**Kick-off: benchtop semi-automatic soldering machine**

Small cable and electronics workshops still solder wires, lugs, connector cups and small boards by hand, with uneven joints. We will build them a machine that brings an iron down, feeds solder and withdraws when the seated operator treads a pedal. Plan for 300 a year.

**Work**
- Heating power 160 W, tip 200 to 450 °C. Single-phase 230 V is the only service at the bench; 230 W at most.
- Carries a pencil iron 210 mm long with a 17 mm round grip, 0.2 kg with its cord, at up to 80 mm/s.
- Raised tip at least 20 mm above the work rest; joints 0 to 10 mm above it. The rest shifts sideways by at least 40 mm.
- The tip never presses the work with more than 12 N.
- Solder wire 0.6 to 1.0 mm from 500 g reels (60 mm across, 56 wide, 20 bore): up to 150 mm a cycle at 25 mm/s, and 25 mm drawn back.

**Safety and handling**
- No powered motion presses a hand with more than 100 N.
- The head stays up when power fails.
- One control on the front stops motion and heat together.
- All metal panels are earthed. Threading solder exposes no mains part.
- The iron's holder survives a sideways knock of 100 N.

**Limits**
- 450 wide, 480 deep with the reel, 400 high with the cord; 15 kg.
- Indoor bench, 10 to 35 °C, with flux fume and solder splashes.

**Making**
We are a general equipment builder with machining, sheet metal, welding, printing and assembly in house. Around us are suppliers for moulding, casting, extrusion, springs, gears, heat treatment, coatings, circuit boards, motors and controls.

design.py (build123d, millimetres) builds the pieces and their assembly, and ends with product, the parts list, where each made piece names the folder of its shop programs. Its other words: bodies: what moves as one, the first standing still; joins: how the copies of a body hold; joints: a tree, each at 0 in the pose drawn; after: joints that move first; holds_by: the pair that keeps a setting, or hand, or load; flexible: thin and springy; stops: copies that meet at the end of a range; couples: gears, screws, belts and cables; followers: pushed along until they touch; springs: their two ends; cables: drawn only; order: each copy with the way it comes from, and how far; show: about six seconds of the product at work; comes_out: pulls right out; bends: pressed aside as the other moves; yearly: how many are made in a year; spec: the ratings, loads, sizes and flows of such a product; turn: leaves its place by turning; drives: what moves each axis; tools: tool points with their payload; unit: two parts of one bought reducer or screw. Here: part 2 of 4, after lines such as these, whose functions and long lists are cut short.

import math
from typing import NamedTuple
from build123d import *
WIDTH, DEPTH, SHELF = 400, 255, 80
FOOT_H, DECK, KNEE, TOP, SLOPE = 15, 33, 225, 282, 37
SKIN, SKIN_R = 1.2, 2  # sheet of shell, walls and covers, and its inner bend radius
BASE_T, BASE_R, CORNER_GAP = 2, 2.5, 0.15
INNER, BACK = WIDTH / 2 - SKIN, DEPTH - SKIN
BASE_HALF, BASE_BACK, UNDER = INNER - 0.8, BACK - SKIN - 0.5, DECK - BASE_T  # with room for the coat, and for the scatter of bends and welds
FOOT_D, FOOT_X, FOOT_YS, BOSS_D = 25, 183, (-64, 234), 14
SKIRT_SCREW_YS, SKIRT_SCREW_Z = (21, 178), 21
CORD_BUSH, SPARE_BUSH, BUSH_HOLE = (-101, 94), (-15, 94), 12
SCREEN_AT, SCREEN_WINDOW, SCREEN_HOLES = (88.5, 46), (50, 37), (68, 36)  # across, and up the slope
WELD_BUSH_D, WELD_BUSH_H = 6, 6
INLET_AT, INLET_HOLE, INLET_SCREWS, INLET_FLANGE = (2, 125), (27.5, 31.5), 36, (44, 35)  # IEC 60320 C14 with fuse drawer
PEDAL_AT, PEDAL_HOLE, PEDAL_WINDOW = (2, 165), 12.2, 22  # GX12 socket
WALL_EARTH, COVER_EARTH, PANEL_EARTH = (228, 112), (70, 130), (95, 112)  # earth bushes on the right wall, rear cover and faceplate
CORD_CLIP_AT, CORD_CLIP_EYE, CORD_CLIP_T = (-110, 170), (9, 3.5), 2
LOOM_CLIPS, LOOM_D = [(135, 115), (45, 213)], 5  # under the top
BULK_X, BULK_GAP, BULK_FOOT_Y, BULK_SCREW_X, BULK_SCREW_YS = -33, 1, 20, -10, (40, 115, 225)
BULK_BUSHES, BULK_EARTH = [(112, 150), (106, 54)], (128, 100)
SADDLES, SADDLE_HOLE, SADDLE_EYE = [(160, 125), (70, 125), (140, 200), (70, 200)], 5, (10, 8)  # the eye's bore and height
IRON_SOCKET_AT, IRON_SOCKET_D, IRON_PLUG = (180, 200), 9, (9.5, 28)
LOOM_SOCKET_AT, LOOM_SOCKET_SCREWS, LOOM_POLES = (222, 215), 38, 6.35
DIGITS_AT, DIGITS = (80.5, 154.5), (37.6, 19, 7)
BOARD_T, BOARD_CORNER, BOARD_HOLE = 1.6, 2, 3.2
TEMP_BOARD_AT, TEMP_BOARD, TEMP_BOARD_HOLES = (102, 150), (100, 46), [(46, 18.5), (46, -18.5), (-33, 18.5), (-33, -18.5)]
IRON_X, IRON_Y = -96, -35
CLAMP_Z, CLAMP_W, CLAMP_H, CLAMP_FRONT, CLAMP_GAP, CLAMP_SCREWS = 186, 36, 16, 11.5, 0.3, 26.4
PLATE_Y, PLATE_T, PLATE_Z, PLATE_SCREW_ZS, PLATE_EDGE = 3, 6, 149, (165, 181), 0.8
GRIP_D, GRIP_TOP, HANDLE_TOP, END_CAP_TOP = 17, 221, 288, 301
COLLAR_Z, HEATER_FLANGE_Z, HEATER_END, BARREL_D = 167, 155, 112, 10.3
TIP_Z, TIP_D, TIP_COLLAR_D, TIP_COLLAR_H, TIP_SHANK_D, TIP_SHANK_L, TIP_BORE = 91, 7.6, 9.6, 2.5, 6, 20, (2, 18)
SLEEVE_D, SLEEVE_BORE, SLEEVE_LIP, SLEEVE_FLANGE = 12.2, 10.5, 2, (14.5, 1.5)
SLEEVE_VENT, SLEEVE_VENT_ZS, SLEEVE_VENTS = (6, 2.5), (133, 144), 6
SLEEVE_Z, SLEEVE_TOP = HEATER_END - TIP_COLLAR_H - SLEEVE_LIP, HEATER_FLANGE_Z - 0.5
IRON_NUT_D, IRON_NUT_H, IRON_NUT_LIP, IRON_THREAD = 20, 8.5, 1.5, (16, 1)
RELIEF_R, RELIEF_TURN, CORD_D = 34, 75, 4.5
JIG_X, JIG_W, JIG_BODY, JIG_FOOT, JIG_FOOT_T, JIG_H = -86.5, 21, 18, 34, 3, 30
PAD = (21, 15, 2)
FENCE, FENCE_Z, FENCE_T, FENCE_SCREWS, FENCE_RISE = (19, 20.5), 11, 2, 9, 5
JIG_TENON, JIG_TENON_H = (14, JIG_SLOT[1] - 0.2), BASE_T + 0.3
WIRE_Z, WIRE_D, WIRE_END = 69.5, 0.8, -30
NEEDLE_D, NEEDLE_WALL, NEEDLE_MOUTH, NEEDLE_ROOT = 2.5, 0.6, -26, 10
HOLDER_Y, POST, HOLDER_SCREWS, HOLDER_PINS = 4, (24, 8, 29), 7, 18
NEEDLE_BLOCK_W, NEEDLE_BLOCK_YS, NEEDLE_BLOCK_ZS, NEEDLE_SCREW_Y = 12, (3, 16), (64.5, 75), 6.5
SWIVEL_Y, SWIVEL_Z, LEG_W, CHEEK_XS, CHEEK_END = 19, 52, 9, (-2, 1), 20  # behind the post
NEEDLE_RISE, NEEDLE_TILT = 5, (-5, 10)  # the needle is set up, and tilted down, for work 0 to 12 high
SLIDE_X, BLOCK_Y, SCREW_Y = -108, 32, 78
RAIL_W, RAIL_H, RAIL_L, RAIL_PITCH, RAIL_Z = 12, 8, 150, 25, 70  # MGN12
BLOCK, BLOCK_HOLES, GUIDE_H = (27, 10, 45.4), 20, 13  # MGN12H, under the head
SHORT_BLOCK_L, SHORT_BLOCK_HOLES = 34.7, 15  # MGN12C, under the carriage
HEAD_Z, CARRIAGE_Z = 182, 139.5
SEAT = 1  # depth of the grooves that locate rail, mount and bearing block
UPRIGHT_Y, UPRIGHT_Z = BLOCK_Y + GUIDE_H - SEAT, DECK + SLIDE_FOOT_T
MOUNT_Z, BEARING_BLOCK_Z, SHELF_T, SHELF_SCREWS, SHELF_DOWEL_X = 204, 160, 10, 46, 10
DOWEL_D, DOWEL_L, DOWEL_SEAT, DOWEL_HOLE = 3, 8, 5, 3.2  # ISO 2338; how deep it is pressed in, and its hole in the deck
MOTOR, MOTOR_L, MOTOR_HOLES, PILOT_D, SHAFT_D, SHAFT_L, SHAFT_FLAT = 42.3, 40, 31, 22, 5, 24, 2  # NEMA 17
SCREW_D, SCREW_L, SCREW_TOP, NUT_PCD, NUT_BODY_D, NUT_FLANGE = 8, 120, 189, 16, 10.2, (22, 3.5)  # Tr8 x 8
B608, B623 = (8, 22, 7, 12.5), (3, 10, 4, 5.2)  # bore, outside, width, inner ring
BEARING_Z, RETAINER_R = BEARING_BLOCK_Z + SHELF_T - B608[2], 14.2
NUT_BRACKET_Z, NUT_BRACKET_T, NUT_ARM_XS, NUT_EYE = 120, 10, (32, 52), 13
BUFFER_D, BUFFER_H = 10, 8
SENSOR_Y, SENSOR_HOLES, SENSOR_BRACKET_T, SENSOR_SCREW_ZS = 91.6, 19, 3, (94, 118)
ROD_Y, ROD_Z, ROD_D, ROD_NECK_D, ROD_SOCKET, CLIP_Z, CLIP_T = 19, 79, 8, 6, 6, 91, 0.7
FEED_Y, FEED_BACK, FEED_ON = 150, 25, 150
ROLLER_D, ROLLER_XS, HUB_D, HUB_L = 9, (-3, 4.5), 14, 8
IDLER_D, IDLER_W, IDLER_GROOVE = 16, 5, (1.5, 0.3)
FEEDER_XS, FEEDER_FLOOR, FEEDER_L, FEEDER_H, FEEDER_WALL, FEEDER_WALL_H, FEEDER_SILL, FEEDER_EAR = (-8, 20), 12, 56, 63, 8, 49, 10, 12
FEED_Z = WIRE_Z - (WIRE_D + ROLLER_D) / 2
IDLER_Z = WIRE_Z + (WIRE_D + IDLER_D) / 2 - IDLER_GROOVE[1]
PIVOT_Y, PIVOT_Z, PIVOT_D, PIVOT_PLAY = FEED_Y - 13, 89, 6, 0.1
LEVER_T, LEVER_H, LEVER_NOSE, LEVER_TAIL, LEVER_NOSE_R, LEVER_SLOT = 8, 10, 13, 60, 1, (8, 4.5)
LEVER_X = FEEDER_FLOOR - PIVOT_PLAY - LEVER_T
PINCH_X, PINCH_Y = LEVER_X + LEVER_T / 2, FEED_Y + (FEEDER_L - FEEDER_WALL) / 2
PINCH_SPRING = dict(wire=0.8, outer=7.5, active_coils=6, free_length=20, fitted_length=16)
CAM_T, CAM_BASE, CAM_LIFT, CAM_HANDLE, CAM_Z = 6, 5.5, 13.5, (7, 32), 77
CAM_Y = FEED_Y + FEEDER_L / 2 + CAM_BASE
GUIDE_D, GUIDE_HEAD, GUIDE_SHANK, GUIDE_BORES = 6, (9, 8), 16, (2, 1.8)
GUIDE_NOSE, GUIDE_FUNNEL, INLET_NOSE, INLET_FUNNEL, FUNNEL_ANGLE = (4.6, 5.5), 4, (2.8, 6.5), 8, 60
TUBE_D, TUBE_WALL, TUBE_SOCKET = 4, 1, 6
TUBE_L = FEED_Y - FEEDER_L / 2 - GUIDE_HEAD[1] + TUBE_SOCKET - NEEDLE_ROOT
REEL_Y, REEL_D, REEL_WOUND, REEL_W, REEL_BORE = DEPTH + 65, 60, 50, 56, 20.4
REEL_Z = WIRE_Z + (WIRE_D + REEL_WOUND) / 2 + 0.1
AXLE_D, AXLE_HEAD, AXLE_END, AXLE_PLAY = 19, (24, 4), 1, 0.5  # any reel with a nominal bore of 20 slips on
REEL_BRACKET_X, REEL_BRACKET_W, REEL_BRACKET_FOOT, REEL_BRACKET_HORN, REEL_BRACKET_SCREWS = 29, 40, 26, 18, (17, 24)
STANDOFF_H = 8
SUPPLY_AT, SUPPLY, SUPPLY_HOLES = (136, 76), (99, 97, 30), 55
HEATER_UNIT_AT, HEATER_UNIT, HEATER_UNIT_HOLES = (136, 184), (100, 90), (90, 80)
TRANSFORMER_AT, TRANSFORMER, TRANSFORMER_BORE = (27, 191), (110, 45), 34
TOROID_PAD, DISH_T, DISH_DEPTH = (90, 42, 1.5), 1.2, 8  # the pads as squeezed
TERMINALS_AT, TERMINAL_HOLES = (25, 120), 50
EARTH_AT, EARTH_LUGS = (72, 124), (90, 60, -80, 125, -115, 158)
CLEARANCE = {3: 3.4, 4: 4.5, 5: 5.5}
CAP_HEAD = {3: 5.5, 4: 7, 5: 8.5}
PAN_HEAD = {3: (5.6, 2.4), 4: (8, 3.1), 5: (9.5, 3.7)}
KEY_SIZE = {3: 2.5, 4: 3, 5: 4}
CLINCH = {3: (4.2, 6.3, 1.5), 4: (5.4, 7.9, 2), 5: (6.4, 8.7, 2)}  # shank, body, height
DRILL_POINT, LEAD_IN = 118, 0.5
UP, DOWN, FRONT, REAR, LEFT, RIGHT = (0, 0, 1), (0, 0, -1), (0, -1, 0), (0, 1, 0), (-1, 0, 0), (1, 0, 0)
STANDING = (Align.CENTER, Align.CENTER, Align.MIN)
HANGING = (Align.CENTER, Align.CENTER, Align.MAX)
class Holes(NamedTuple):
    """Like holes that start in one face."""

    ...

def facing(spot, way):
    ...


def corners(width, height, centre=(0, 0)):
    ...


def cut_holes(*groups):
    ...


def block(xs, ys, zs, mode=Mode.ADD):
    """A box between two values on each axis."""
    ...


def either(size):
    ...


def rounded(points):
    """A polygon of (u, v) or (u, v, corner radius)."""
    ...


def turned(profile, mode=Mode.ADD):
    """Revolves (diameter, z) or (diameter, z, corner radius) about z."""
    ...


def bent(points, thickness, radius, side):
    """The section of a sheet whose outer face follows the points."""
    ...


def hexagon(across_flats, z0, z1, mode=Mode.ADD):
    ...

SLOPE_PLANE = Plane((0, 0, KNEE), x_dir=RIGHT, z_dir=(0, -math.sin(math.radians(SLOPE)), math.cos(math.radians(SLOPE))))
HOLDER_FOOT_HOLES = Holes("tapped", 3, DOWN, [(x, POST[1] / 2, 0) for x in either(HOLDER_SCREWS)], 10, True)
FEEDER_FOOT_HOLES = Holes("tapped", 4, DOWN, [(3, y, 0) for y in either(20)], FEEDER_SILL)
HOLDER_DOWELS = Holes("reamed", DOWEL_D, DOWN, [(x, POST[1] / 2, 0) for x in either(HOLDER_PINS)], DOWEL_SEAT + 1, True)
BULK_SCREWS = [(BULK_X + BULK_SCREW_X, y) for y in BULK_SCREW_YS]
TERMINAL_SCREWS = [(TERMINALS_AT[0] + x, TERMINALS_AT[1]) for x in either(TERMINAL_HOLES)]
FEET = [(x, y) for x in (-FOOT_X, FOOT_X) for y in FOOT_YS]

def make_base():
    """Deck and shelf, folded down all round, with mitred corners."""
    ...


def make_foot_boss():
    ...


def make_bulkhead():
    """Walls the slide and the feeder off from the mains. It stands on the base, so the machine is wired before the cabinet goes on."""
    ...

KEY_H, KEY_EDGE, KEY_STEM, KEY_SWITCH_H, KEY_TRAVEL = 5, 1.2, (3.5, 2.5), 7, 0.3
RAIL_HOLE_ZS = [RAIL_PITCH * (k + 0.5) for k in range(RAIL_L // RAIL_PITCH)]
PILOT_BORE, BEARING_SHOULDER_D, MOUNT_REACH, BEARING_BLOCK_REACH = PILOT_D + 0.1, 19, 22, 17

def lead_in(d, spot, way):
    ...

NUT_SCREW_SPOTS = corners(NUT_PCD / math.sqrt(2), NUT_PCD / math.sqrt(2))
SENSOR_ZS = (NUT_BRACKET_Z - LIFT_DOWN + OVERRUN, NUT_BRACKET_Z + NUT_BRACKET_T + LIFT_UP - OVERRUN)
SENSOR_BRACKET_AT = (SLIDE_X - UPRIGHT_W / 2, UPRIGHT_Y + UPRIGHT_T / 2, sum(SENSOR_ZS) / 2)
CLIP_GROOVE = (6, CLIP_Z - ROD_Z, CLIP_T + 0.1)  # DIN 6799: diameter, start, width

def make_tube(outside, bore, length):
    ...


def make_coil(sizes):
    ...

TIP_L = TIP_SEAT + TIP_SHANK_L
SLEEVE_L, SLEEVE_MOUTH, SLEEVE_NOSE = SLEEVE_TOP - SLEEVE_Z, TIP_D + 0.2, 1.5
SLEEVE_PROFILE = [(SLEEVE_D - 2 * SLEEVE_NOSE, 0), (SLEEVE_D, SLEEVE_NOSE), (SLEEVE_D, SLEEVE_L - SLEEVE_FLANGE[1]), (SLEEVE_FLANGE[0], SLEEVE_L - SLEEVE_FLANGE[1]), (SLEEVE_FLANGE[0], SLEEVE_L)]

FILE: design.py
def make_tip_sleeve():
    with BuildPart() as sleeve:
        turned([(SLEEVE_MOUTH, 0), *SLEEVE_PROFILE, (SLEEVE_BORE, SLEEVE_L), (SLEEVE_BORE, SLEEVE_LIP), (SLEEVE_MOUTH, SLEEVE_LIP)])
        with BuildSketch(*[Plane.XZ.rotated((0, 0, k * 360 / SLEEVE_VENTS)) for k in range(SLEEVE_VENTS)]):
            with Locations(*[(0, z - SLEEVE_Z) for z in SLEEVE_VENT_ZS]):
                SlotOverall(*SLEEVE_VENT, rotation=90)
        extrude(amount=SLEEVE_D, mode=Mode.SUBTRACT)
    return sleeve.part


IRON_NUT_MOUTH, IRON_NUT_RELIEF = SLEEVE_D + 0.3, (16.4, 2.5)


def make_sleeve_nut():
    """Knurled; it draws the sleeve up and so seats the tip on the heater."""
    relief_d, relief_top = IRON_NUT_RELIEF[0], IRON_NUT_LIP + IRON_NUT_RELIEF[1]
    with BuildPart() as nut:
        turned([(IRON_NUT_MOUTH, 0), (IRON_NUT_D, 0), (IRON_NUT_D, IRON_NUT_H), (IRON_THREAD[0], IRON_NUT_H), (IRON_THREAD[0], relief_top), (relief_d, relief_top),
                (relief_d, IRON_NUT_LIP), (IRON_NUT_MOUTH, IRON_NUT_LIP)])
        chamfer(nut.edges().filter_by(GeomType.CIRCLE).group_by(SortBy.RADIUS)[-1], LEAD_IN)
    return nut.part


def make_iron_heater():
    """Induction barrel with its threaded flange, vented neck and plug."""
    flange, neck = HEATER_FLANGE_Z - CLAMP_Z, COLLAR_Z - CLAMP_Z
    with BuildPart() as heater:
        turned([(TIP_SHANK_D + 0.1, HEATER_END - CLAMP_Z), (BARREL_D, HEATER_END - CLAMP_Z), (BARREL_D, flange), (IRON_THREAD[0], flange), (IRON_THREAD[0], flange + 5),
                (11.4, flange + 5), (11.4, neck + 2), (15, neck + 2), (15, neck + 3), (9, neck + 3), (9, 15), (3, 15), (3, neck + 2), (9.4, neck + 2), (9.4, flange + 5), (TIP_SHANK_D + 0.1, flange + 5)])
        with BuildSketch(*[Plane.XZ.rotated((0, 0, 30 + 60 * k)) for k in range(6)]):
            with Locations((0, neck - 3)):
                SlotOverall(6, 2.4, rotation=90)
        extrude(amount=8, mode=Mode.SUBTRACT)
    return heater.part


def make_iron_collar():
    low = COLLAR_Z - CLAMP_Z
    with BuildPart() as collar:
        turned([(11.6, low), (18.6, low, 1), (19.4, low + 11), (24.6, low + 13, 1), (24.6, low + 16, 1), (20, 0), (15, 0), (15, low + 2), (11.6, low + 2)])
        with Locations((0, 0, low)):
            with PolarLocations(9.6, 24):
                Cylinder(0.7, 10, align=STANDING, mode=Mode.SUBTRACT)
    return collar.part


def make_iron_handle():
    low, grip, top = COLLAR_Z - CLAMP_Z + 3, GRIP_TOP - CLAMP_Z, HANDLE_TOP - CLAMP_Z
    with BuildPart() as handle:
        turned([(9, low), (15, low), (15, grip), (14.8, grip), (12.6, top), (11, top), (11, top + 8), (9, top + 8)])
    return handle.part


def make_iron_grip():
    with BuildPart() as grip:
        turned([(15, 0), (GRIP_D, 0), (GRIP_D, GRIP_TOP - CLAMP_Z, 0.6), (15, GRIP_TOP - CLAMP_Z)])
    return grip.part


def make_iron_end_cap():
    low, top = HANDLE_TOP - CLAMP_Z, END_CAP_TOP - CLAMP_Z
    with BuildPart() as cap:
        turned([(11, low), (13.2, low, 0.4), (13.2, top, 1), (7, top), (7, low + 10), (11, low + 10)])
    return cap.part


def make_iron_sensor():
    """The handle's narrow board with the thermocouple rod."""
    with BuildPart() as sensor:
        turned([(0, TIP_Z + TIP_L - TIP_BORE[1] - CLAMP_Z), (1.6, TIP_Z + TIP_L - TIP_BORE[1] - CLAMP_Z), (1.6, 15), (9, 15), (9, 33), (0, 33)])
        block(either(8), either(1), (33, 80))
    return sensor.part


def relief_station(angle):
    """The plane across the cord's strain relief, so many degrees round its bend."""
    a = math.radians(angle)
    return Plane((0, RELIEF_R * (1 - math.cos(a)), END_CAP_TOP + 2 - CLAMP_Z + RELIEF_R * math.sin(a)), x_dir=RIGHT, z_dir=(0, math.sin(a), math.cos(a)))


def make_iron_strain_relief():
    top = END_CAP_TOP - CLAMP_Z
    with BuildPart() as relief:
        turned([(0, top - 5), (9, top - 5), (9, top - 3), (7, top - 3), (7, top), (11, top), (11, top + 3), (0, top + 3)])
        with BuildSketch(*[relief_station(0)]):
            Circle(4.6)
        for angle, d in [(25, 8.6), (50, 7.8), (RELIEF_TURN, CORD_D + 0.6)]:
            with BuildSketch(relief_station(angle)):
                Circle(d / 2)
        loft()
        for k in range(1, 12):
            with Locations(relief_station(4.5 * k).location):
                Cylinder(5.5 - 0.08 * k, 1.4)
    return relief.part


# ================================================================ work point
BESIDE_CHEEK = [(xs, (POST[1], CHEEK_END), (0, POST[2])) for xs in zip(either(POST[0]), CHEEK_XS)]
CHEEK_SLOT_AT, CHEEK_SLOT = (CHEEK_XS[0], SWIVEL_Y - HOLDER_Y, SWIVEL_Z + NEEDLE_RISE / 2 - DECK), (NEEDLE_RISE + 3.2, 3.2)


def make_needle_holder():
    """The post, with a slotted cheek behind it to which the needle block is clamped."""
    with BuildPart() as holder:
        block(either(POST[0]), (0, CHEEK_END), (0, POST[2]))
        for flank in BESIDE_CHEEK:
            block(*flank, Mode.SUBTRACT)
        with BuildSketch(Plane.YZ):
            with Locations(CHEEK_SLOT_AT[1:]):
                SlotOverall(*CHEEK_SLOT, rotation=90)
        extrude(amount=POST[0], both=True, mode=Mode.SUBTRACT)
        cut_holes(HOLDER_FOOT_HOLES, HOLDER_DOWELS)
    return holder.part


NOSE_YS, NOSE_ZS, NEEDLE_Z = [y - SWIVEL_Y for y in NEEDLE_BLOCK_YS], [z - SWIVEL_Z for z in NEEDLE_BLOCK_ZS], WIRE_Z - SWIVEL_Z
NOSE_LEFT, TUBE_ROOM_X, TUBE_ROOM_R = -NEEDLE_BLOCK_W / 2, TUBE_D / 2 + 0.5, 3.2
ROOM_FOR_CHEEK = ((NOSE_LEFT, CHEEK_XS[1]), (NOSE_YS[0], LEG_W / 2), (-LEG_W / 2, NOSE_ZS[0]))
ROOM_FOR_TUBE = ((NOSE_LEFT, TUBE_ROOM_X), (NOSE_YS[1], LEG_W / 2), (NOSE_ZS[0] - TUBE_ROOM_R, NOSE_ZS[1]))
SWIVEL_HOLE = Holes("tapped", 3, LEFT, [(CHEEK_XS[1], 0, 0)], NEEDLE_BLOCK_W / 2 - CHEEK_XS[1])
NEEDLE_HOLE = Holes("drilled", NEEDLE_D + 0.05, FRONT, [(0, NOSE_YS[0], NEEDLE_Z)], NOSE_YS[1] - NOSE_YS[0])
NEEDLE_TUBE_SOCKET = Holes("flat", TUBE_D + 0.1, REAR, [(0, NOSE_YS[1], NEEDLE_Z)], TUBE_SOCKET, True)  # the tube slides in it as the block is tilted
NEEDLE_CLAMP_HOLE = Holes("tapped", 3, LEFT, [(-NEEDLE_BLOCK_W / 2, NEEDLE_SCREW_Y - SWIVEL_Y, NEEDLE_Z)], 7.5, True)


def needle_block_outline():
    (front, _), (low, high), (near, far) = NOSE_YS, NOSE_ZS, either(LEG_W)
    return Plane.YZ.offset(-NEEDLE_BLOCK_W / 2) * rounded([(front, low), (near, low, 3.2), (near, near, 3), (far, near, 3), (far, high, 3), (front, high)])


def make_needle_block():
    """One screw in its leg lets it slide and swivel on the cheek, and so aim the solder at the joint."""
    with BuildPart() as nose:
        extrude(needle_block_outline(), NEEDLE_BLOCK_W, dir=RIGHT)
        block(*ROOM_FOR_CHEEK, Mode.SUBTRACT)
        (left, floor), (front, back), (low, high) = ROOM_FOR_TUBE
        extrude(Plane.YZ.offset(left) * rounded([(front, low, TUBE_ROOM_R), (back, low), (back, high), (front, high)]), floor - left, dir=RIGHT, mode=Mode.SUBTRACT)
        cut_holes(NEEDLE_HOLE, NEEDLE_TUBE_SOCKET, NEEDLE_CLAMP_HOLE, SWIVEL_HOLE)
    return nose.part


NEEDLE_BORE, NEEDLE_L, NEEDLE_FUNNEL = NEEDLE_D - 2 * NEEDLE_WALL, NEEDLE_ROOT - NEEDLE_MOUTH, 2.1


def make_needle():
    """Its funnel takes the wire's end from the wider tube."""
    with BuildPart() as needle:
        turned([(NEEDLE_BORE, 0), (NEEDLE_D, 0), (NEEDLE_D, NEEDLE_L), (NEEDLE_FUNNEL, NEEDLE_L), (NEEDLE_BORE, NEEDLE_L - (NEEDLE_FUNNEL - NEEDLE_BORE) / 2)])
    return needle.part


JIG_KEEPER_HOLE = Holes("tapped", 3, DOWN, [(0, 0, -JIG_TENON_H)], 9, True)
JIG_LOCK_HOLE = Holes("tapped", 4, DOWN, [(0, -(JIG_FOOT + JIG_BODY) / 4, 0)], JIG_FOOT_T)
JIG_FENCE_HOLES = Holes("tapped", 3, LEFT, [(-JIG_W / 2, y, FENCE_Z + 9) for y in either(FENCE_SCREWS)], 7, True)


def make_jig():
    """Its tenon runs in the shelf's slot, kept by a washer. The set screw in its foot, turned from above, jacks it up against that washer."""
    with BuildPart() as jig:
        block(either(JIG_W), either(JIG_FOOT), (0, JIG_FOOT_T))
        block(either(JIG_W), either(JIG_BODY), (0, JIG_H))
        with BuildSketch():
            SlotOverall(*JIG_TENON)
        extrude(amount=-JIG_TENON_H)
        cut_holes(JIG_KEEPER_HOLE, JIG_LOCK_HOLE, JIG_FENCE_HOLES)
    return jig.part


def make_jig_pad():
    """Heat-proof rest to which solder doesn't stick."""
    with BuildPart() as pad:
        Box(*PAD, align=STANDING)
    return pad.part


def fence_face():
    """It stands at its lowest; its slots raise it above the pad."""
    with BuildSketch() as fence:
        with Locations((-1, FENCE_Z + FENCE[1] / 2)):
            RectangleRounded(FENCE[0] + 1, FENCE[1], 0.5)
        with Locations(*[(y, z - FENCE_RISE / 2) for _, y, z in JIG_FENCE_HOLES.spots]):
            SlotCenterToCenter(FENCE_RISE, CLEARANCE[3], rotation=90, mode=Mode.SUBTRACT)
    return fence.face()


def make_jig_fence():
    with BuildPart() as fence:
        extrude(Plane.YZ * fence_face(), FENCE_T, dir=LEFT)
    return fence.part


# ================================================================ solder feeder
FEEDER_POCKET_R = 5.5
FEEDER_YS, CAM_SINK = (-FEEDER_L / 2, FEEDER_L / 2 + FEEDER_EAR), LEVER_T - CAM_T
FEEDER_TOP_CUT = ((FEEDER_XS[0], FEEDER_FLOOR), FEEDER_YS, (FEEDER_WALL_H, FEEDER_H))
FEEDER_CAM_CUT = ((FEEDER_XS[0], FEEDER_FLOOR), (FEEDER_L / 2, FEEDER_YS[1]), (0, FEEDER_H))
FEEDER_CAM_SOCKET = Holes("flat", PIVOT_D, LEFT, [(FEEDER_FLOOR, CAM_Y - FEED_Y, CAM_Z - DECK)], CAM_SINK, True)
FEEDER_CAM_HOLE = Holes("tapped", 3, LEFT, FEEDER_CAM_SOCKET.spots, FEEDER_XS[1] - FEEDER_FLOOR)
FEEDER_MOTOR_HOLES = Holes("counterbored", 3, LEFT, [(FEEDER_FLOOR, y, z) for y, z in corners(MOTOR_HOLES, MOTOR_HOLES, (0, FEED_Z - DECK))], FEEDER_XS[1] - FEEDER_FLOOR, recess=3.5)
FEEDER_PIVOT_HOLE = Holes("tapped", 3, LEFT, [(FEEDER_FLOOR, PIVOT_Y - FEED_Y, PIVOT_Z - DECK)], FEEDER_XS[1] - FEEDER_FLOOR)
FEEDER_GUIDE_HOLES = [Holes("reamed", GUIDE_D, way, [(0, way[1] * FEEDER_L / 2, WIRE_Z - DECK)], FEEDER_WALL) for way in (FRONT, REAR)]
FEEDER_STUD_HOLE = Holes("tapped", 4, UP, [(PINCH_X, PINCH_Y - FEED_Y, FEEDER_WALL_H)], 9, True)


def make_feeder_body():
    half = FEEDER_L / 2 - FEEDER_WALL
    with BuildPart() as body:
        block(FEEDER_XS, FEEDER_YS, (0, FEEDER_H))
        block(*FEEDER_TOP_CUT, Mode.SUBTRACT)
        block(*FEEDER_CAM_CUT, Mode.SUBTRACT)
        pocket = rounded([(-half, FEEDER_SILL, FEEDER_POCKET_R), (half, FEEDER_SILL, FEEDER_POCKET_R), (half, FEEDER_H), (-half, FEEDER_H)])
        extrude(Plane.YZ.offset(FEEDER_FLOOR) * pocket, FEEDER_FLOOR - FEEDER_XS[0], dir=LEFT, mode=Mode.SUBTRACT)
        pilot = (FEEDER_XS[1], 0, FEED_Z - DECK)
        cut_holes(Holes("drilled", PILOT_BORE, RIGHT, [pilot], FEEDER_XS[1] - FEEDER_FLOOR))
        lead_in(PILOT_BORE, pilot, RIGHT)
        cut_holes(FEEDER_MOTOR_HOLES, FEEDER_PIVOT_HOLE, FEEDER_CAM_SOCKET, FEEDER_CAM_HOLE, *FEEDER_GUIDE_HOLES, FEEDER_STUD_HOLE, FEEDER_FOOT_HOLES)
    return body.part


WHEEL_BORE, WHEEL_END = SHAFT_D + 0.02, ROLLER_XS[1] + HUB_L
WHEEL_PROFILE = [(ROLLER_D, ROLLER_XS[0]), (ROLLER_D, ROLLER_XS[1], 0.6), (HUB_D, ROLLER_XS[1]), (HUB_D, WHEEL_END)]
WHEEL_HOLE = Holes("tapped", 3, RIGHT, [(HUB_D / 2, 0, ROLLER_XS[1] + HUB_L / 2)], HUB_D / 2 - 1)


def make_feed_wheel():
    """Knurled roller; its set screw bears on the flat of the motor's shaft."""
    with BuildPart() as wheel:
        turned([(WHEEL_BORE, ROLLER_XS[0]), *WHEEL_PROFILE, (WHEEL_BORE, WHEEL_END)])
        cut_holes(WHEEL_HOLE)
    return wheel.part


IDLER_LIP_D, IDLER_BORE = 8.4, B623[1] - 0.015


def make_idler_wheel():
    (left, right), (near, far), root = either(IDLER_W), either(IDLER_GROOVE[0]), IDLER_D - 2 * IDLER_GROOVE[1]
    with BuildPart() as idler:
        turned([(IDLER_BORE, left), (IDLER_D, left), (IDLER_D, near), (root, near), (root, far), (IDLER_D, far), (IDLER_D, right),
                (IDLER_LIP_D, right), (IDLER_LIP_D, left + B623[2]), (IDLER_BORE, left + B623[2])])
    return idler.part


IDLER_AT, IDLER_BOSS_D, IDLER_SEAT = (FEED_Y - PIVOT_Y, IDLER_Z - PIVOT_Z), 5, B623[2] - IDLER_W / 2
LEVER_PIVOT_HOLE = Holes("reamed", PIVOT_D, LEFT, [(LEVER_X, 0, 0)], LEVER_T)
LEVER_IDLER_HOLE = Holes("tapped", 3, LEFT, [(IDLER_SEAT, *IDLER_AT)], LEVER_X + LEVER_T - IDLER_SEAT)
LEVER_SLOT_Y = PINCH_Y - PIVOT_Y + 0.5
NOSE_ARM = (LEVER_NOSE - LEVER_NOSE_R, LEVER_H / 2 - LEVER_NOSE_R)
LEVER_OPEN = math.degrees(math.asin((PIVOT_Z - DECK - FEEDER_WALL_H - LEVER_NOSE_R) / math.hypot(*NOSE_ARM)) - math.atan2(NOSE_ARM[1], NOSE_ARM[0]))


def lever_outline():
    (low, high), (y, z) = either(LEVER_H), IDLER_AT
    return Plane.YZ.offset(LEVER_X) * rounded([(-LEVER_NOSE, low, LEVER_NOSE_R), (y - 4.5, low, 3.2), (y - 4.5, z - 4, 4), (y + 4.5, z - 4, 4), (y + 4.5, low, 3.2),
                                               (LEVER_TAIL, low, 3), (LEVER_TAIL, high, 3), (-LEVER_NOSE, high, 3)])


def make_pinch_lever():
    """Lifting the tail opens the nip until the nose meets the feeder's wall."""
    with BuildPart() as lever:
        extrude(lever_outline(), LEVER_T, dir=RIGHT)
        with Locations(facing((LEVER_X, *IDLER_AT), LEFT)):
            Cylinder(IDLER_BOSS_D / 2, LEVER_X - IDLER_SEAT, align=STANDING)
        with BuildSketch():
            with Locations((PINCH_X, LEVER_SLOT_Y)):
                SlotOverall(*LEVER_SLOT, rotation=90)
        extrude(amount=LEVER_H, both=True, mode=Mode.SUBTRACT)
        cut_holes(LEVER_PIVOT_HOLE, LEVER_IDLER_HOLE)
    return lever.part


CAM_ARM = (CAM_Y - PIVOT_Y, PIVOT_Z - CAM_Z)
LEVER_HELD = math.degrees(math.asin((CAM_LIFT + LEVER_H / 2) / math.hypot(*CAM_ARM)) - math.atan2(CAM_ARM[1], CAM_ARM[0]))


def cam_face():
    """Its front lies against the feeder's wall when it hangs, and its top when it is swung up."""
    (width, length), tilt = CAM_HANDLE, math.radians(LEVER_HELD)
    front, rear = ((CAM_BASE - y * math.sin(tilt)) / math.cos(tilt) for y in (-CAM_BASE, CAM_LIFT))
    with BuildSketch() as cam:
        add(rounded([(-CAM_BASE, front, CAM_BASE), (-CAM_BASE, -10, 2), (CAM_LIFT - width, -17, 4), (CAM_LIFT - width, -length, 3), (CAM_LIFT, -length, 3), (CAM_LIFT, rear, 1.5)]))
        Circle(PIVOT_D / 2 + PIVOT_PLAY, mode=Mode.SUBTRACT)
    return cam.face()


def make_release_cam():
    """Swung up past centre, its flat lies under the lever's tail and holds the nip open for threading."""
    with BuildPart() as cam:
        extrude(Plane.YZ * cam_face(), CAM_T, dir=LEFT)
    return cam.part


PIVOT_BUSH = (PIVOT_D - 0.05, 3.2, LEVER_T + 2 * PIVOT_PLAY)


def make_pivot_bush():
    """Clamped solid by its screw; it carries the lever, the cam, and each buffer of the lift."""
    return make_tube(*PIVOT_BUSH)


def make_pinch_spring():
    return make_coil(PINCH_SPRING)


GUIDE_PLAY, GUIDE_STEP = 0.03, -11
GUIDE_BORE = Holes("drilled", GUIDE_BORES[0], UP, [(0, 0, GUIDE_HEAD[1])], GUIDE_HEAD[1] - GUIDE_STEP, True)
GUIDE_SOCKET = Holes("flat", TUBE_D - 0.1, UP, [(0, 0, GUIDE_HEAD[1])], TUBE_SOCKET, True)  # grips the tube


def guide_profile(nose):
    return [(nose[0], -GUIDE_SHANK - nose[1]), (GUIDE_D - GUIDE_PLAY, -GUIDE_SHANK), (GUIDE_D - GUIDE_PLAY, 0), (GUIDE_HEAD[0], 0), GUIDE_HEAD]


def nose_hole(nose):
    return Holes("drilled", GUIDE_BORES[1], DOWN, [(0, 0, -GUIDE_SHANK - nose[1])], GUIDE_STEP + GUIDE_SHANK + nose[1])


def funnel_depth(mouth):
    return mouth / 2 / math.tan(math.radians(FUNNEL_ANGLE / 2))


def funnel(mouth, holes):
    with Locations(facing(holes.spots[0], holes.face)):
        Cone(0, mouth / 2, funnel_depth(mouth), align=HANGING, mode=Mode.SUBTRACT)


def make_wire_guide():
    """The funnel in its nose catches the wire behind the nip; its head takes the tube."""
    with BuildPart() as guide:
        turned([(0, -GUIDE_SHANK - GUIDE_NOSE[1]), *guide_profile(GUIDE_NOSE), (0, GUIDE_HEAD[1])])
        cut_holes(GUIDE_BORE, GUIDE_SOCKET, nose_hole(GUIDE_NOSE))
        funnel(GUIDE_FUNNEL, nose_hole(GUIDE_NOSE))
    return guide.part


def make_inlet_guide():
    """The funnel in its head takes the wire from any part of the reel; its slim nose reaches into the nip."""
    with BuildPart() as guide:
        turned([(0, -GUIDE_SHANK - INLET_NOSE[1]), *guide_profile(INLET_NOSE), (0, GUIDE_HEAD[1])])
        cut_holes(GUIDE_BORE, nose_hole(INLET_NOSE))
        funnel(INLET_FUNNEL, GUIDE_BORE)
    return guide.part


def make_guide_tube():
    return make_tube(TUBE_D, TUBE_D - 2 * TUBE_WALL, TUBE_L)


REEL_REACH = REEL_Y - DEPTH
REEL_BRACKET_H, REEL_BRACKET_R = REEL_REACH + REEL_BRACKET_HORN, 12
AXLE_L = 2 * (REEL_BRACKET_X + BASE_T) + AXLE_PLAY
AXLE_HOLE = Holes("tapped", 6, UP, [(0, 0, AXLE_L / 2)], 14, True)


def make_reel_bracket():
    """It stands out from the rear cover, far enough for the wire to run off the whole width of the reel at 11 degrees or less."""
    with BuildPart() as bracket:
        extrude(Plane.XZ * bent([(0, REEL_BRACKET_H), (0, 0), (REEL_BRACKET_FOOT, 0)], BASE_T, BASE_R, Side.LEFT), REEL_BRACKET_W / 2, both=True)
        fillet(bracket.edges().filter_by(Axis.X).group_by(Axis.Z)[-1], REEL_BRACKET_R)
        cut_holes(Holes("drilled", AXLE_D + AXLE_PLAY, LEFT, [(0, 0, REEL_REACH)], BASE_T),
                  Holes("drilled", CLEARANCE[4], UP, [(REEL_BRACKET_SCREWS[0], y, BASE_T) for y in either(REEL_BRACKET_SCREWS[1])], BASE_T))
    return bracket.part


def make_reel_axle():
    """Its head and a thumb screw keep it in the brackets."""
    with BuildPart() as axle:
        Cylinder(AXLE_D / 2, AXLE_L)
        with Locations((0, 0, -AXLE_L / 2)):
            Cylinder(AXLE_HEAD[0] / 2, AXLE_HEAD[1], align=HANGING)
        ends = axle.edges().filter_by(GeomType.CIRCLE).sort_by(Axis.Z)
        chamfer([ends[0], ends[-1]], AXLE_END)
        cut_holes(AXLE_HOLE)
    return axle.part


# ================================================================ bought units
def make_stepper():
    """The case of a 42 mm stepper: its face is z = 0, its socket looks toward +y."""
    with BuildPart() as motor:
        for low, high, corner in [(-8, 0, 3), (8 - MOTOR_L, -8, 5.5), (-MOTOR_L, 8 - MOTOR_L, 3)]:
            with BuildSketch(Plane.XY.offset(low)) as slab:
                Rectangle(MOTOR, MOTOR)
                chamfer(slab.vertices(), corner)
            extrude(amount=high - low)
        Cylinder(PILOT_D / 2, 2, align=STANDING)
        block(either(16), (0, MOTOR / 2 + 6), (-MOTOR_L, 8 - MOTOR_L))
        turned([(0, 2), (SHAFT_D + 0.06, 2), (SHAFT_D + 0.06, -7.8), (22.4, -7.8), (22.4, -32.2), (SHAFT_D + 0.06, -32.2), (SHAFT_D + 0.06, -38), (0, -38)], Mode.SUBTRACT)
        cut_holes(STEPPER_HOLES)
    return motor.part


STEPPER_HOLES = Holes("tapped", 3, UP, [(x, y, 0) for x, y in corners(MOTOR_HOLES, MOTOR_HOLES)], 4.5, True)


def make_stepper_rotor():
    with BuildPart() as rotor:
        turned([(0, SHAFT_L), (SHAFT_D, SHAFT_L), (SHAFT_D, -7.85), (22, -7.85), (22, -32.15), (SHAFT_D, -32.15), (SHAFT_D, -37.5), (0, -37.5)])
        block((SHAFT_FLAT, SHAFT_D), either(SHAFT_D), (5, SHAFT_L), Mode.SUBTRACT)
    return rotor.part


RAIL_HOLES = Holes("counterbored", 3, FRONT, [(0, -RAIL_H, z) for z in RAIL_HOLE_ZS], RAIL_H, recess=4.5)
GUIDE_BLOCK_HOLES, SHORT_BLOCK_THREADS = (Holes("tapped", 3, FRONT, [(x, 0, z) for x, z in corners(BLOCK_HOLES, pitch)], 3.5, True) for pitch in (BLOCK_HOLES, SHORT_BLOCK_HOLES))


def make_guide_rail():
    with BuildPart() as rail:
        block(either(RAIL_W), (-RAIL_H, 0), (0, RAIL_L))
        with Locations(*[(x, 2.5 - RAIL_H) for x in either(RAIL_W)]):
            Cylinder(1.2, RAIL_L, align=STANDING, mode=Mode.SUBTRACT)
        cut_holes(RAIL_HOLES)
    return rail.part


def make_guide_block(length, holes):
    with BuildPart() as slider:
        block(either(BLOCK[0]), (0, BLOCK[1]), either(length - 13))
        block(either(BLOCK[0] - 0.6), (0.3, BLOCK[1]), either(length))
        block(either(RAIL_W + 0.1), (GUIDE_H - RAIL_H - 0.05, BLOCK[1]), either(length), Mode.SUBTRACT)
        with Locations(*[(x, GUIDE_H - RAIL_H + 2.5) for x in either(RAIL_W)]):
            Cylinder(1.17, length)
        cut_holes(holes)
    return slider.part


def make_lead_screw():
    with BuildPart() as screw:
        Cylinder(SCREW_D / 2, SCREW_L, align=HANGING)
        chamfer(screw.edges().filter_by(GeomType.CIRCLE), 0.8)
    return screw.part


def make_screw_nut():
    with BuildPart() as nut:
        turned([(SCREW_D + 0.1, -10), (NUT_BODY_D, -10), (NUT_BODY_D, 0), (NUT_FLANGE[0], 0), NUT_FLANGE, (NUT_BODY_D, NUT_FLANGE[1]), (NUT_BODY_D, 5), (SCREW_D + 0.1, 5)])
        cut_holes(Holes("drilled", 3.5, DOWN, [(x, y, 0) for x, y in NUT_SCREW_SPOTS], NUT_FLANGE[1]))
    return nut.part


COUPLING_SCREWS = [Holes("counterbored", 3, way, [(way[0] * 10, way[0] * 6.3, z)], 10, recess=7) for way, z in ((RIGHT, 4), (LEFT, 18))]
COUPLING_THREADS = [Holes("tapped", 3, holes.face, [(-holes.face[0] * 0.4, *holes.spots[0][1:])], 7) for holes in COUPLING_SCREWS]


def make_coupling():
    """Beam coupling with two clamping hubs."""
    with BuildPart() as coupling:
        turned([(SCREW_D, 0), (19, 0), (19, 22), (SHAFT_D, 22), (SHAFT_D, 13), (SCREW_D + 0.5, 13), (SCREW_D + 0.5, 8), (SCREW_D, 8)])
        for k, z in enumerate((8.5, 10.2, 11.9, 13.6)):
            block(either(20), (-10, 5) if k % 2 else (-5, 10), (z - 0.25, z + 0.25), Mode.SUBTRACT)
        for zs in ((0, 8.5), (13.6, 22)):
            block(either(0.8), (0, 10) if zs[0] == 0 else (-10, 0), zs, Mode.SUBTRACT)
        cut_holes(*COUPLING_SCREWS, *COUPLING_THREADS)
    return coupling.part


def make_inner_ring(sizes):
    return make_tube(sizes[3], sizes[0], sizes[2])


def make_outer_ring(sizes):
    return make_tube(sizes[1], sizes[3] + 0.1, sizes[2])


def make_buffer():
    return make_tube(BUFFER_D, PIVOT_BUSH[0], BUFFER_H)


def make_slot_sensor():
    """Photo-interrupter: it stands on x = 0, and the flag passes along z."""
    with BuildPart() as sensor:
        block((0, 3), either(25.4), either(7))
        block((0, 14), either(13), either(7))
        block((5, 14), either(5), either(7), Mode.SUBTRACT)
        cut_holes(Holes("drilled", 3.2, RIGHT, [(3, y, 0) for y in either(SENSOR_HOLES)], 3))
    return sensor.part


def make_reel():
    with BuildPart() as reel:
        Cylinder(REEL_WOUND / 2, REEL_W)
        with Locations(*[(0, 0, z) for z in either(REEL_W - 2.5)]):
            Cylinder(REEL_D / 2, 2.5)
        Cylinder(REEL_BORE / 2, REEL_W, mode=Mode.SUBTRACT)
    return reel.part


def make_solder_wire():
    with BuildPart() as wire:
        Cylinder(WIRE_D / 2, REEL_Y - WIRE_END, align=STANDING)
    return wire.part


def make_foot():
    with BuildPart() as foot:
        turned([(CLEARANCE[5], FOOT_H), (FOOT_D + 1, FOOT_H), (FOOT_D - 1, 0, 2), (12, 0), (12, 8), (CLEARANCE[5], 8)])
    return foot.part

def make_screen():
    """2.4 inch touch screen on its board; z = 0 is the board's front."""
    with BuildPart() as screen:
        block(either(74.4), either(43), (-BOARD_T, 0))
        block(either(60), either(42.6), (0, 4.2))
        block((-30, -23), either(12), (-BOARD_T - 6, 0))
        cut_holes(Holes("drilled", 3.2, UP, [(x, y, 0) for x, y in corners(*SCREEN_HOLES)], BOARD_T))
    return screen.part


def make_rocker_body():
    with BuildPart() as body:
        turned([(0, -18), (19.2, -18), (19.8, -6), (21, -SKIN - 0.1), (19.8, -SKIN - 0.1), (19.8, 0), (23, 0), (23, 1.2), (21, 2.2), (17, 2.2), (17, -4), (0, -4)])
        block((9, 10.6), either(2), (-5, 0))
        with Locations(*[(x, y, -18) for x, y in corners(8, 9)]):
            Box(4.8, 0.8, 7, align=HANGING)
    return body.part


def make_rocker_paddle():
    with BuildPart() as paddle:
        with Locations((0, 0, -4)):
            Cylinder(8.4, 9.5, align=STANDING)
        with Locations(Location((0, -3, 42.6), (0, 90, 0))):
            Cylinder(40, 20, mode=Mode.SUBTRACT)
    return paddle.part


def make_heat_switch():
    with BuildPart() as switch:
        block(either(19), either(12.7), (-11, 0))
        block(either(21), either(15), (0, 2))
        extrude(Plane.XZ * rounded([(-8.3, 2), (8.3, 2), (8.3, 5.1), (0, 3.1), (-8.3, 2.2)]), 5, both=True)
        with Locations((-3.5, 0, -11), (3.5, 0, -11)):
            Box(0.8, 4.8, 6.1, align=HANGING)
    return switch.part


def make_snap_plug(hole, flange, crown, bore=0):
    """A nylon bush or blanking plug that snaps into the thin sheet."""
    with BuildPart() as plug:
        inside = [(bore, crown), (bore, -5)] if bore else [(0, crown), (0, -0.2), (hole - 2, -0.2), (hole - 2, -5)]
        turned([(hole - 0.6, -5), (hole + 0.7, -SKIN - 0.1), (hole - 0.1, -SKIN - 0.1), (hole - 0.1, 0), (flange, 0), (flange, crown, crown * 0.8), *inside])
    return plug.part


def make_digit_light():
    """The cast diffuser of three seven-segment digits; z = 0 lies on the board."""
    with BuildPart() as light:
        with BuildSketch():
            with GridLocations(12.6, 1, 3, 1):
                with Locations((-0.9, -6.4), (0, 0), (0.9, 6.4)):
                    SlotOverall(5.4, 1.6)
                with Locations(*[(x + y / 7, y) for x, y in corners(7, 6.4)]):
                    SlotOverall(5, 1.6, rotation=82)
        extrude(amount=DIGITS[2])
        Box(DIGITS[0] - 1.6, DIGITS[1] - 1.6, 2, align=STANDING)
    return light.part


def make_digits():
    light = make_digit_light()
    with BuildPart() as case:
        Box(*DIGITS, align=STANDING)
        add(light, mode=Mode.SUBTRACT)
    return case.part


def make_key_switch():
    with BuildPart() as switch:
        Box(6, 6, 3.5, align=STANDING)
        turned([(0, 1.5), (4.6, 1.5), (4.6, 2.5 + KEY_TRAVEL), (KEY_STEM[0] + 0.1, 2.5 + KEY_TRAVEL), (KEY_STEM[0] + 0.1, 3.5), (0, 3.5)], Mode.SUBTRACT)
    return switch.part


def make_key_stem():
    with BuildPart() as stem:
        turned([(0, 1.5 + KEY_TRAVEL), (4.5, 1.5 + KEY_TRAVEL), (4.5, 2.5 + KEY_TRAVEL), (KEY_STEM[0], 2.5 + KEY_TRAVEL), (KEY_STEM[0], KEY_SWITCH_H), (0, KEY_SWITCH_H)])
    return stem.part


SUPPLY_THREADS = Holes("tapped", 3, DOWN, [(x, 0, 0) for x in either(SUPPLY_HOLES)], 3.5, True)


def make_supply():
    """Enclosed 24 V supply, its five terminals toward -x."""
    length, width, height = SUPPLY
    with BuildPart() as supply:
        Box(*SUPPLY, align=STANDING)
        block((-length / 2, 14 - length / 2), either(width - 4), (8, height), Mode.SUBTRACT)
        block((2 - length / 2, 12 - length / 2), either(50), (8, 18))
        with Locations((7 - length / 2, 0, 18)):
            with GridLocations(1, 9.5, 1, 5):
                Cylinder(3, 2, align=STANDING)
        with Locations((7, 0, height)):
            with GridLocations(10, 30, 7, 3):
                Box(3, 22, 1, align=HANGING, mode=Mode.SUBTRACT)
        cut_holes(SUPPLY_THREADS)
    return supply.part


def make_heater_unit():
    """High-frequency inverter: board, finned heat sink, capacitors, choke, and terminals along its -x edge."""
    with BuildPart() as unit:
        Box(*HEATER_UNIT, BOARD_T, align=STANDING)
        block((22, 27), either(66), (0, 42))
        with Locations((36, 0, BOARD_T)):
            with GridLocations(1, 8, 1, 9):
                Box(22, 2, 42 - BOARD_T, align=STANDING)
        for y in (-20, 0, 20):
            block((17.5, 22), (y - 5, y + 5), (0, 22))
        with Locations((-2, -24), (-2, -2)):
            Cylinder(9, 34, align=STANDING)
        with Locations((-4, 25, BOARD_T + 4.5)):
            Torus(10, 5)
        block((-48, -39), either(54), (0, 14))
        cut_holes(Holes("drilled", 3.2, UP, [(x, y, BOARD_T) for x, y in corners(*HEATER_UNIT_HOLES)], BOARD_T))
    return unit.part


def make_transformer():
    d, height = TRANSFORMER
    with BuildPart() as toroid:
        turned([(TRANSFORMER_BORE, 0, 5), (d, 0, 10), (d, height, 10), (TRANSFORMER_BORE, height, 5)])
    return toroid.part


def make_transformer_dish():
    """The pressed steel disc of the toroid's mounting kit."""
    underside = [(CLEARANCE[5], -DISH_DEPTH), (24, -DISH_DEPTH), (TOROID_PAD[1], 0), (TOROID_PAD[0], 0)]
    with BuildPart() as dish:
        turned([*underside, *[(d, z + DISH_T) for d, z in underside[::-1]]])
    return dish.part


def make_terminal_block():
    """Four covered ways for the mains."""
    with BuildPart() as strip:
        block(either(TERMINAL_HOLES + 9), either(20), (0, 6))
        block(either(40), either(20), (0, 16))
        with Locations((0, 0, 16)):
            with GridLocations(9.5, 10, 4, 2):
                Cylinder(2.6, 4, align=HANGING, mode=Mode.SUBTRACT)
        cut_holes(Holes("drilled", CLEARANCE[3], UP, [(x, 0, 6) for x in either(TERMINAL_HOLES)], 6))
    return strip.part


def make_inlet():
    with BuildPart() as inlet:
        with BuildSketch():
            RectangleRounded(*INLET_FLANGE, 6)
        extrude(amount=3)
        with BuildSketch():
            RectangleRounded(INLET_HOLE[0] - 0.5, INLET_HOLE[1] - 0.5, 2)
        extrude(amount=-20)
        extrude(Pos(Z=3) * rounded([(-12, -2.5), (12, -2.5), (12, 9), (7.5, 13.5), (-7.5, 13.5), (-12, 9)]), -17, mode=Mode.SUBTRACT)
        for x, y in ((-7, 3.5), (7, 3.5), (0, 7.5)):
            block((x - 1, x + 1), (y - 2, y + 2), (-27, -1))
        block(either(22), (-13, -5), (3, 4))
        cut_holes(Holes("drilled", CLEARANCE[3], UP, [(x, 0, 3) for x in either(INLET_SCREWS)], 3))
    return inlet.part


def make_pedal_socket():
    with BuildPart() as socket:
        turned([(0, -14), (8, -14), (8, -10), (12, -10), (12, 0), (15, 0), (15, 2), (12, 2), (12, 7), (9.5, 7), (9.5, -3), (0, -3)])
        with Locations((-2, 0, -3), (2, 0, -3)):
            Cylinder(0.5, 7, align=STANDING)
    return socket.part


def make_cord_clip(bore):
    reach, height = CORD_CLIP_EYE
    with BuildPart() as clip:
        block((-4, reach), either(8), (0, CORD_CLIP_T))
        with Locations(facing((reach, 0, height), REAR)):
            Cylinder(height, 8)
            Cylinder(bore / 2, 8, mode=Mode.SUBTRACT)
        cut_holes(Holes("drilled", CLEARANCE[3], DOWN, [(0, 0, 0)], CORD_CLIP_T))
    return clip.part


def make_saddle():
    """A closed eye for leads, which snaps into the thin sheet."""
    (bore, height), hole = SADDLE_EYE, SADDLE_HOLE
    with BuildPart() as saddle:
        turned([(hole - 0.6, -5), (hole + 0.7, -SKIN - 0.1), (hole - 0.1, -SKIN - 0.1), (hole - 0.1, 0), (9, 0), (9, 2.5), (0, 2.5), (0, -0.2), (hole - 1.6, -0.2), (hole - 1.6, -5)])
        with Locations(facing((0, 0, height), RIGHT)):
            Cylinder(bore / 2 + 1.2, 5)
            Cylinder(bore / 2, 5, mode=Mode.SUBTRACT)
    return saddle.part


def make_iron_socket():
    with BuildPart() as socket:
        turned([(0, -15), (IRON_SOCKET_D, -15), (IRON_SOCKET_D, 0), (11, 0), (11, 1.2), (7, 1.2), (7, -4), (7.8, -4), (7.8, -7), (7, -7), (7, -9), (0, -9)])
    return socket.part


def make_iron_plug():
    """Slim enough to pass the cord's bush. Its sleeve releases the latches."""
    d, length = IRON_PLUG
    with BuildPart() as plug:
        turned([(6, -8.5), (6.9, -8.5), (6.9, -6.8), (7.6, -4.1), (6.9, -4.1), (6.9, 1.2), (d, 1.2), (d, length - 6), (6, length), (0, length), (0, 1), (6, 1)])
    return plug.part


def make_loom_socket():
    """Four mains poles in a row; its mouth looks toward +y."""
    with BuildPart() as socket:
        block(either(30), (-10, 12), (0, 11))
        block(either(LOOM_SOCKET_SCREWS + 8), either(10), (0, 2.5))
        block(either(27), (0, 12), (1.5, 9.5), Mode.SUBTRACT)
        block((-13.5, -11), (0, 12), (7, 9.5))  # key
        extrude(Plane.YZ * rounded([(7, 11), (10, 11), (7, 11.6)]), 2, both=True)
        cut_holes(Holes("drilled", CLEARANCE[3], UP, [(x, 0, 2.5) for x in either(LOOM_SOCKET_SCREWS)], 2.5))
    return socket.part


def make_loom_plug():
    with BuildPart() as plug:
        block(either(26.8), (0.5, 12), (1.6, 9.4))
        block((-13.5, -10.9), (0, 12), (6.9, 9.5), Mode.SUBTRACT)
        block(either(30), (12, 26), (1, 11))
        extrude(Plane.YZ * rounded([(4.5, 11.05), (6.95, 11.05), (6.95, 11.7), (20, 11.7), (20, 11), (23, 11), (23, 12.9), (4.5, 12.9)]), 3, both=True)  # latch
    return plug.part


def make_skirt_shim():
    """Pushed up between wall and skirt, over the loose screw."""
    with BuildPart() as shim:
        with BuildSketch():
            RectangleRounded(10, 10, 1)
            with Locations((4, 0)):
                SlotCenterToCenter(8, 3.2, mode=Mode.SUBTRACT)
        extrude(amount=INNER - BASE_HALF)
    return shim.part


def make_ring_lug(size):
    with BuildPart() as lug:
        with BuildSketch():
            Circle(size)
            Rectangle(14, 4, align=(Align.MIN, Align.CENTER))
            Circle(size / 2 + 0.15, mode=Mode.SUBTRACT)
        extrude(amount=0.8)
        block((8, 14), either(4), (0, 4))
    return lug.part


# ================================================================ standard parts
def make_cap_screw(size, length):
    with BuildPart() as screw:
        Cylinder(CAP_HEAD[size] / 2, size, align=STANDING)
        chamfer(screw.edges().sort_by(Axis.Z)[-1], size / 10)
        Cylinder(size / 2, length, align=HANGING)
        hexagon(KEY_SIZE[size], 0.45 * size, size, Mode.SUBTRACT)
    return screw.part


def make_pan_screw(size, length):
    d, height = PAN_HEAD[size]
    with BuildPart() as screw:
        Cylinder(d / 2, height, align=STANDING)
        fillet(screw.edges().sort_by(Axis.Z)[-1], 0.55 * height)
        Cylinder(size / 2, length, align=HANGING)
        with Locations(Location((0, 0, height)), Location((0, 0, height), 90)):
            Box(0.5 * d, 0.2 * size, 0.55 * height, align=HANGING, mode=Mode.SUBTRACT)
    return screw.part


def make_sunk_screw(size, length):
    with BuildPart() as screw:
        Cone(size / 2, 1.12 * size, 0.62 * size, align=HANGING)
        Cylinder(size / 2, length, align=HANGING)
        hexagon(KEY_SIZE[size - 1], -0.44 * size, 0, Mode.SUBTRACT)
    return screw.part


def make_set_screw(size, length):
    with BuildPart() as screw:
        Cylinder(size / 2, length, align=HANGING)
        hexagon(size / 2, -1.5, 0, Mode.SUBTRACT)
    return screw.part


def make_stud(size, length, align):
    with BuildPart() as stud:
        Cylinder(size / 2, length, align=align)
    return stud.part


def make_dowel():
    with BuildPart() as dowel:
        Cylinder(DOWEL_D / 2, DOWEL_L, align=STANDING)
        chamfer(dowel.edges().filter_by(GeomType.CIRCLE), 0.3)
    return dowel.part


def make_thumb_screw():
    with BuildPart() as screw:
        Cylinder(12, 5, align=STANDING)
        Cylinder(AXLE_HOLE.size / 2, 12, align=HANGING)
    return screw.part


def make_nut(size, across_flats, height):
    with BuildPart() as nut:
        hexagon(across_flats, 0, height)
        Cylinder(size / 2, height, align=STANDING, mode=Mode.SUBTRACT)
    return nut.part


def make_thumb_nut():
    with BuildPart() as nut:
        turned([(4, 0), (8, 0), (8, 5.2), (16, 5.2), (16, 9.2), (4, 9.2)])
    return nut.part


def make_clinch_nut(size):
    shank, body, height = CLINCH[size]
    with BuildPart() as nut:
        turned([(size, -0.9), (shank, -0.9), (shank, 0), (body, 0), (body, height), (size, height)])
    return nut.part


def make_e_clip():
    with BuildPart() as clip:
        with BuildSketch():
            Circle(6)
            Circle(CLIP_GROOVE[0] / 2, mode=Mode.SUBTRACT)
            Rectangle(7, 5.3, align=(Align.MIN, Align.CENTER), mode=Mode.SUBTRACT)
        extrude(amount=CLIP_T)
    return clip.part


# ================================================================ where the pieces stand
def at(spot, way=UP, x_way=None):
    return Plane(spot, x_dir=x_way, z_dir=way).location


def on_deck(spots, z, way=UP):
    return [at((x, y, z), way) for x, y in spots]


def on_front(spots, y, way=FRONT):
    return [at((x, y, z), way, RIGHT) for x, z in spots]


def on_slope(spot, depth=0):
    return SLOPE_PLANE.location * Pos(*spot, -depth)


def on_left(spots, x, way=LEFT):
    return [at((x, y, z), way, REAR) for y, z in spots]


FLIP = Rot(X=180)
upright_at = Pos(SLIDE_X, UPRIGHT_Y, UPRIGHT_Z)
slide_foot_at = Pos(SLIDE_X, UPRIGHT_Y, DECK)
rail_at = Pos(SLIDE_X, UPRIGHT_Y + SEAT, RAIL_Z)
mount_at, bearing_block_at = Pos(SLIDE_X, SCREW_Y, MOUNT_Z), Pos(SLIDE_X, SCREW_Y, BEARING_BLOCK_Z)
lift_motor_at = at((SLIDE_X, SCREW_Y, MOUNT_Z + SHELF_T), DOWN, REAR)
collars_at = [at((SLIDE_X, SCREW_Y, BEARING_Z), DOWN, RIGHT), Pos(SLIDE_X, SCREW_Y, BEARING_Z + B608[2])]
carriage_at, head_at = Pos(SLIDE_X, BLOCK_Y, CARRIAGE_Z), Pos(SLIDE_X, BLOCK_Y, HEAD_Z)
nut_bracket_at = Pos(SLIDE_X, SCREW_Y, NUT_BRACKET_Z)
sensor_bracket_at = Pos(*SENSOR_BRACKET_AT)
sensors_at = [Pos(SENSOR_BRACKET_AT[0], SENSOR_Y, z) for z in SENSOR_ZS]
plate_at, clamp_at = Pos(IRON_X, PLATE_Y, PLATE_Z), Pos(IRON_X, IRON_Y, CLAMP_Z)
holder_at, jig_at, feeder_at = Pos(IRON_X, HOLDER_Y, DECK), Pos(JIG_X, IRON_Y, DECK), Pos(IRON_X, FEED_Y, DECK)
feed_motor_at = at((IRON_X + FEEDER_XS[1], FEED_Y, FEED_Z), LEFT, FRONT)
needle_block_at, cam_at = Pos(IRON_X, SWIVEL_Y, SWIVEL_Z), Pos(IRON_X + FEEDER_FLOOR - PIVOT_PLAY, CAM_Y, CAM_Z)
swivel_at, axle_at = at((IRON_X + CHEEK_XS[0], SWIVEL_Y, SWIVEL_Z), LEFT), at((IRON_X, REEL_Y, REEL_Z), RIGHT)
cam_pivot_at = at((IRON_X + FEEDER_FLOOR + CAM_SINK - PIVOT_BUSH[2], CAM_Y, CAM_Z), LEFT)
transformer_at = Pos(*TRANSFORMER_AT, DECK + TOROID_PAD[2])
dish_at = transformer_at * Pos(Z=TRANSFORMER[1] + TOROID_PAD[2])
saddles_at = on_left(SADDLES, BULK_X + SKIN, RIGHT)
iron_socket_at, loom_socket_at = at((BULK_X, *IRON_SOCKET_AT), LEFT, REAR), at((BULK_X + SKIN, *LOOM_SOCKET_AT), RIGHT, REAR)
wheel_at, idler_at = at((IRON_X, FEED_Y, FEED_Z), RIGHT, UP), at((IRON_X, FEED_Y, IDLER_Z), RIGHT)
pivot_at = at((IRON_X + FEEDER_FLOOR - PIVOT_BUSH[2], PIVOT_Y, PIVOT_Z), LEFT)
PINCH_SEAT = PIVOT_Z + LEVER_H / 2
PINCH_TOP = PINCH_SEAT + PINCH_SPRING["fitted_length"]
BOARD_Z = UNDER + STANDOFF_H
temp_board_at = at((TEMP_BOARD_AT[0], WELD_BUSH_H, TEMP_BOARD_AT[1]), REAR, LEFT)
temp_board_holes = [temp_board_at * Pos(x, y) for x, y in TEMP_BOARD_HOLES]
screen_holes = [on_slope(spot, SKIN) * FLIP for spot in corners(*SCREEN_HOLES, SCREEN_AT)]
skirt_holes = [at((side * BASE_HALF, y, SKIRT_SCREW_Z), (side, 0, 0), UP) for side in (-1, 1) for y in SKIRT_SCREW_YS]
inlet_at, pedal_at = at((INLET_AT[0], BACK, INLET_AT[1]), REAR, LEFT), at((PEDAL_AT[0], BACK, PEDAL_AT[1]), REAR, LEFT)
bonds_at = [at((INNER, *WALL_EARTH), LEFT, DOWN), at((COVER_EARTH[0], BACK, COVER_EARTH[1]), FRONT, UP), at((PANEL_EARTH[0], 0, PANEL_EARTH[1]), REAR, RIGHT),
            at((BULK_X + SKIN, *BULK_EARTH), RIGHT, DOWN)]
cord_clip_at = at((*CORD_CLIP_AT, TOP - SKIN - WELD_BUSH_H), DOWN, RIGHT)
loom_clips_at = [at((*where, TOP - SKIN - WELD_BUSH_H), DOWN, way) for where, way in zip(LOOM_CLIPS, (RIGHT, REAR))]
clips_at = [cord_clip_at, *loom_clips_at]
bond_lugs_at = [bush * Pos(Z=WELD_BUSH_H) for bush in bonds_at]
LUG_STACK, NUT_M4_H, WASHER_M3, LARGE_WASHER_M3, WASHER_M4 = 0.8, 3.2, (7, 3.2, 0.5), (9, 3.2, 0.8), (9, 4.3, 0.8)
TOOTHED_M3, TOOTHED_M4, PEDAL_NUT_H = (6, 3.2, 0.4), (8, 4.3, 0.5), 2.5
# The inlet's earth lies lowest, under a nut of its own.
earth_lugs_at = [Location((*EARTH_AT, DECK + TOOTHED_M4[2] + NUT_M4_H * (k > 0) + k * LUG_STACK), angle) for k, angle in enumerate(EARTH_LUGS)]

if __name__ == "__main__":
    cap, pan, sunk = make_cap_screw, make_pan_screw, make_sunk_screw

    def each(places, piece):
        return [place * piece for place in places]

    assembly = Compound(children=[
        Pos() * make_base(),  # Base-1
        *each(on_deck(FEET, FOOT_H), make_foot_boss()),  # Foot boss
        *each(on_deck(FEET, 0), make_foot()),  # Foot
        *each(on_deck(FEET, 8, DOWN), pan(5, 16)),  # Foot screw
        *each([hole * Pos(Z=-BASE_T) * FLIP for hole in skirt_holes], make_clinch_nut(3)),  # Skirt nut
        *each(on_deck(TERMINAL_SCREWS, UNDER, DOWN), make_clinch_nut(3)),  # Terminal nut
        *each(on_deck(BULK_SCREWS, UNDER, DOWN), make_clinch_nut(3)),  # Bulkhead nut
        Pos(X=BULK_X) * make_bulkhead(),  # Bulkhead-1
        *each(on_deck(BULK_SCREWS, DECK + SKIN), pan(3, 6)),  # Bulkhead screw
        *each(on_left(BULK_BUSHES, BULK_X), make_snap_plug(BUSH_HOLE, 14, 0.6, 10.4)),  # Lead bush
        *each(saddles_at, make_saddle()),  # Saddle
        iron_socket_at * make_iron_socket(),  # Iron socket-1
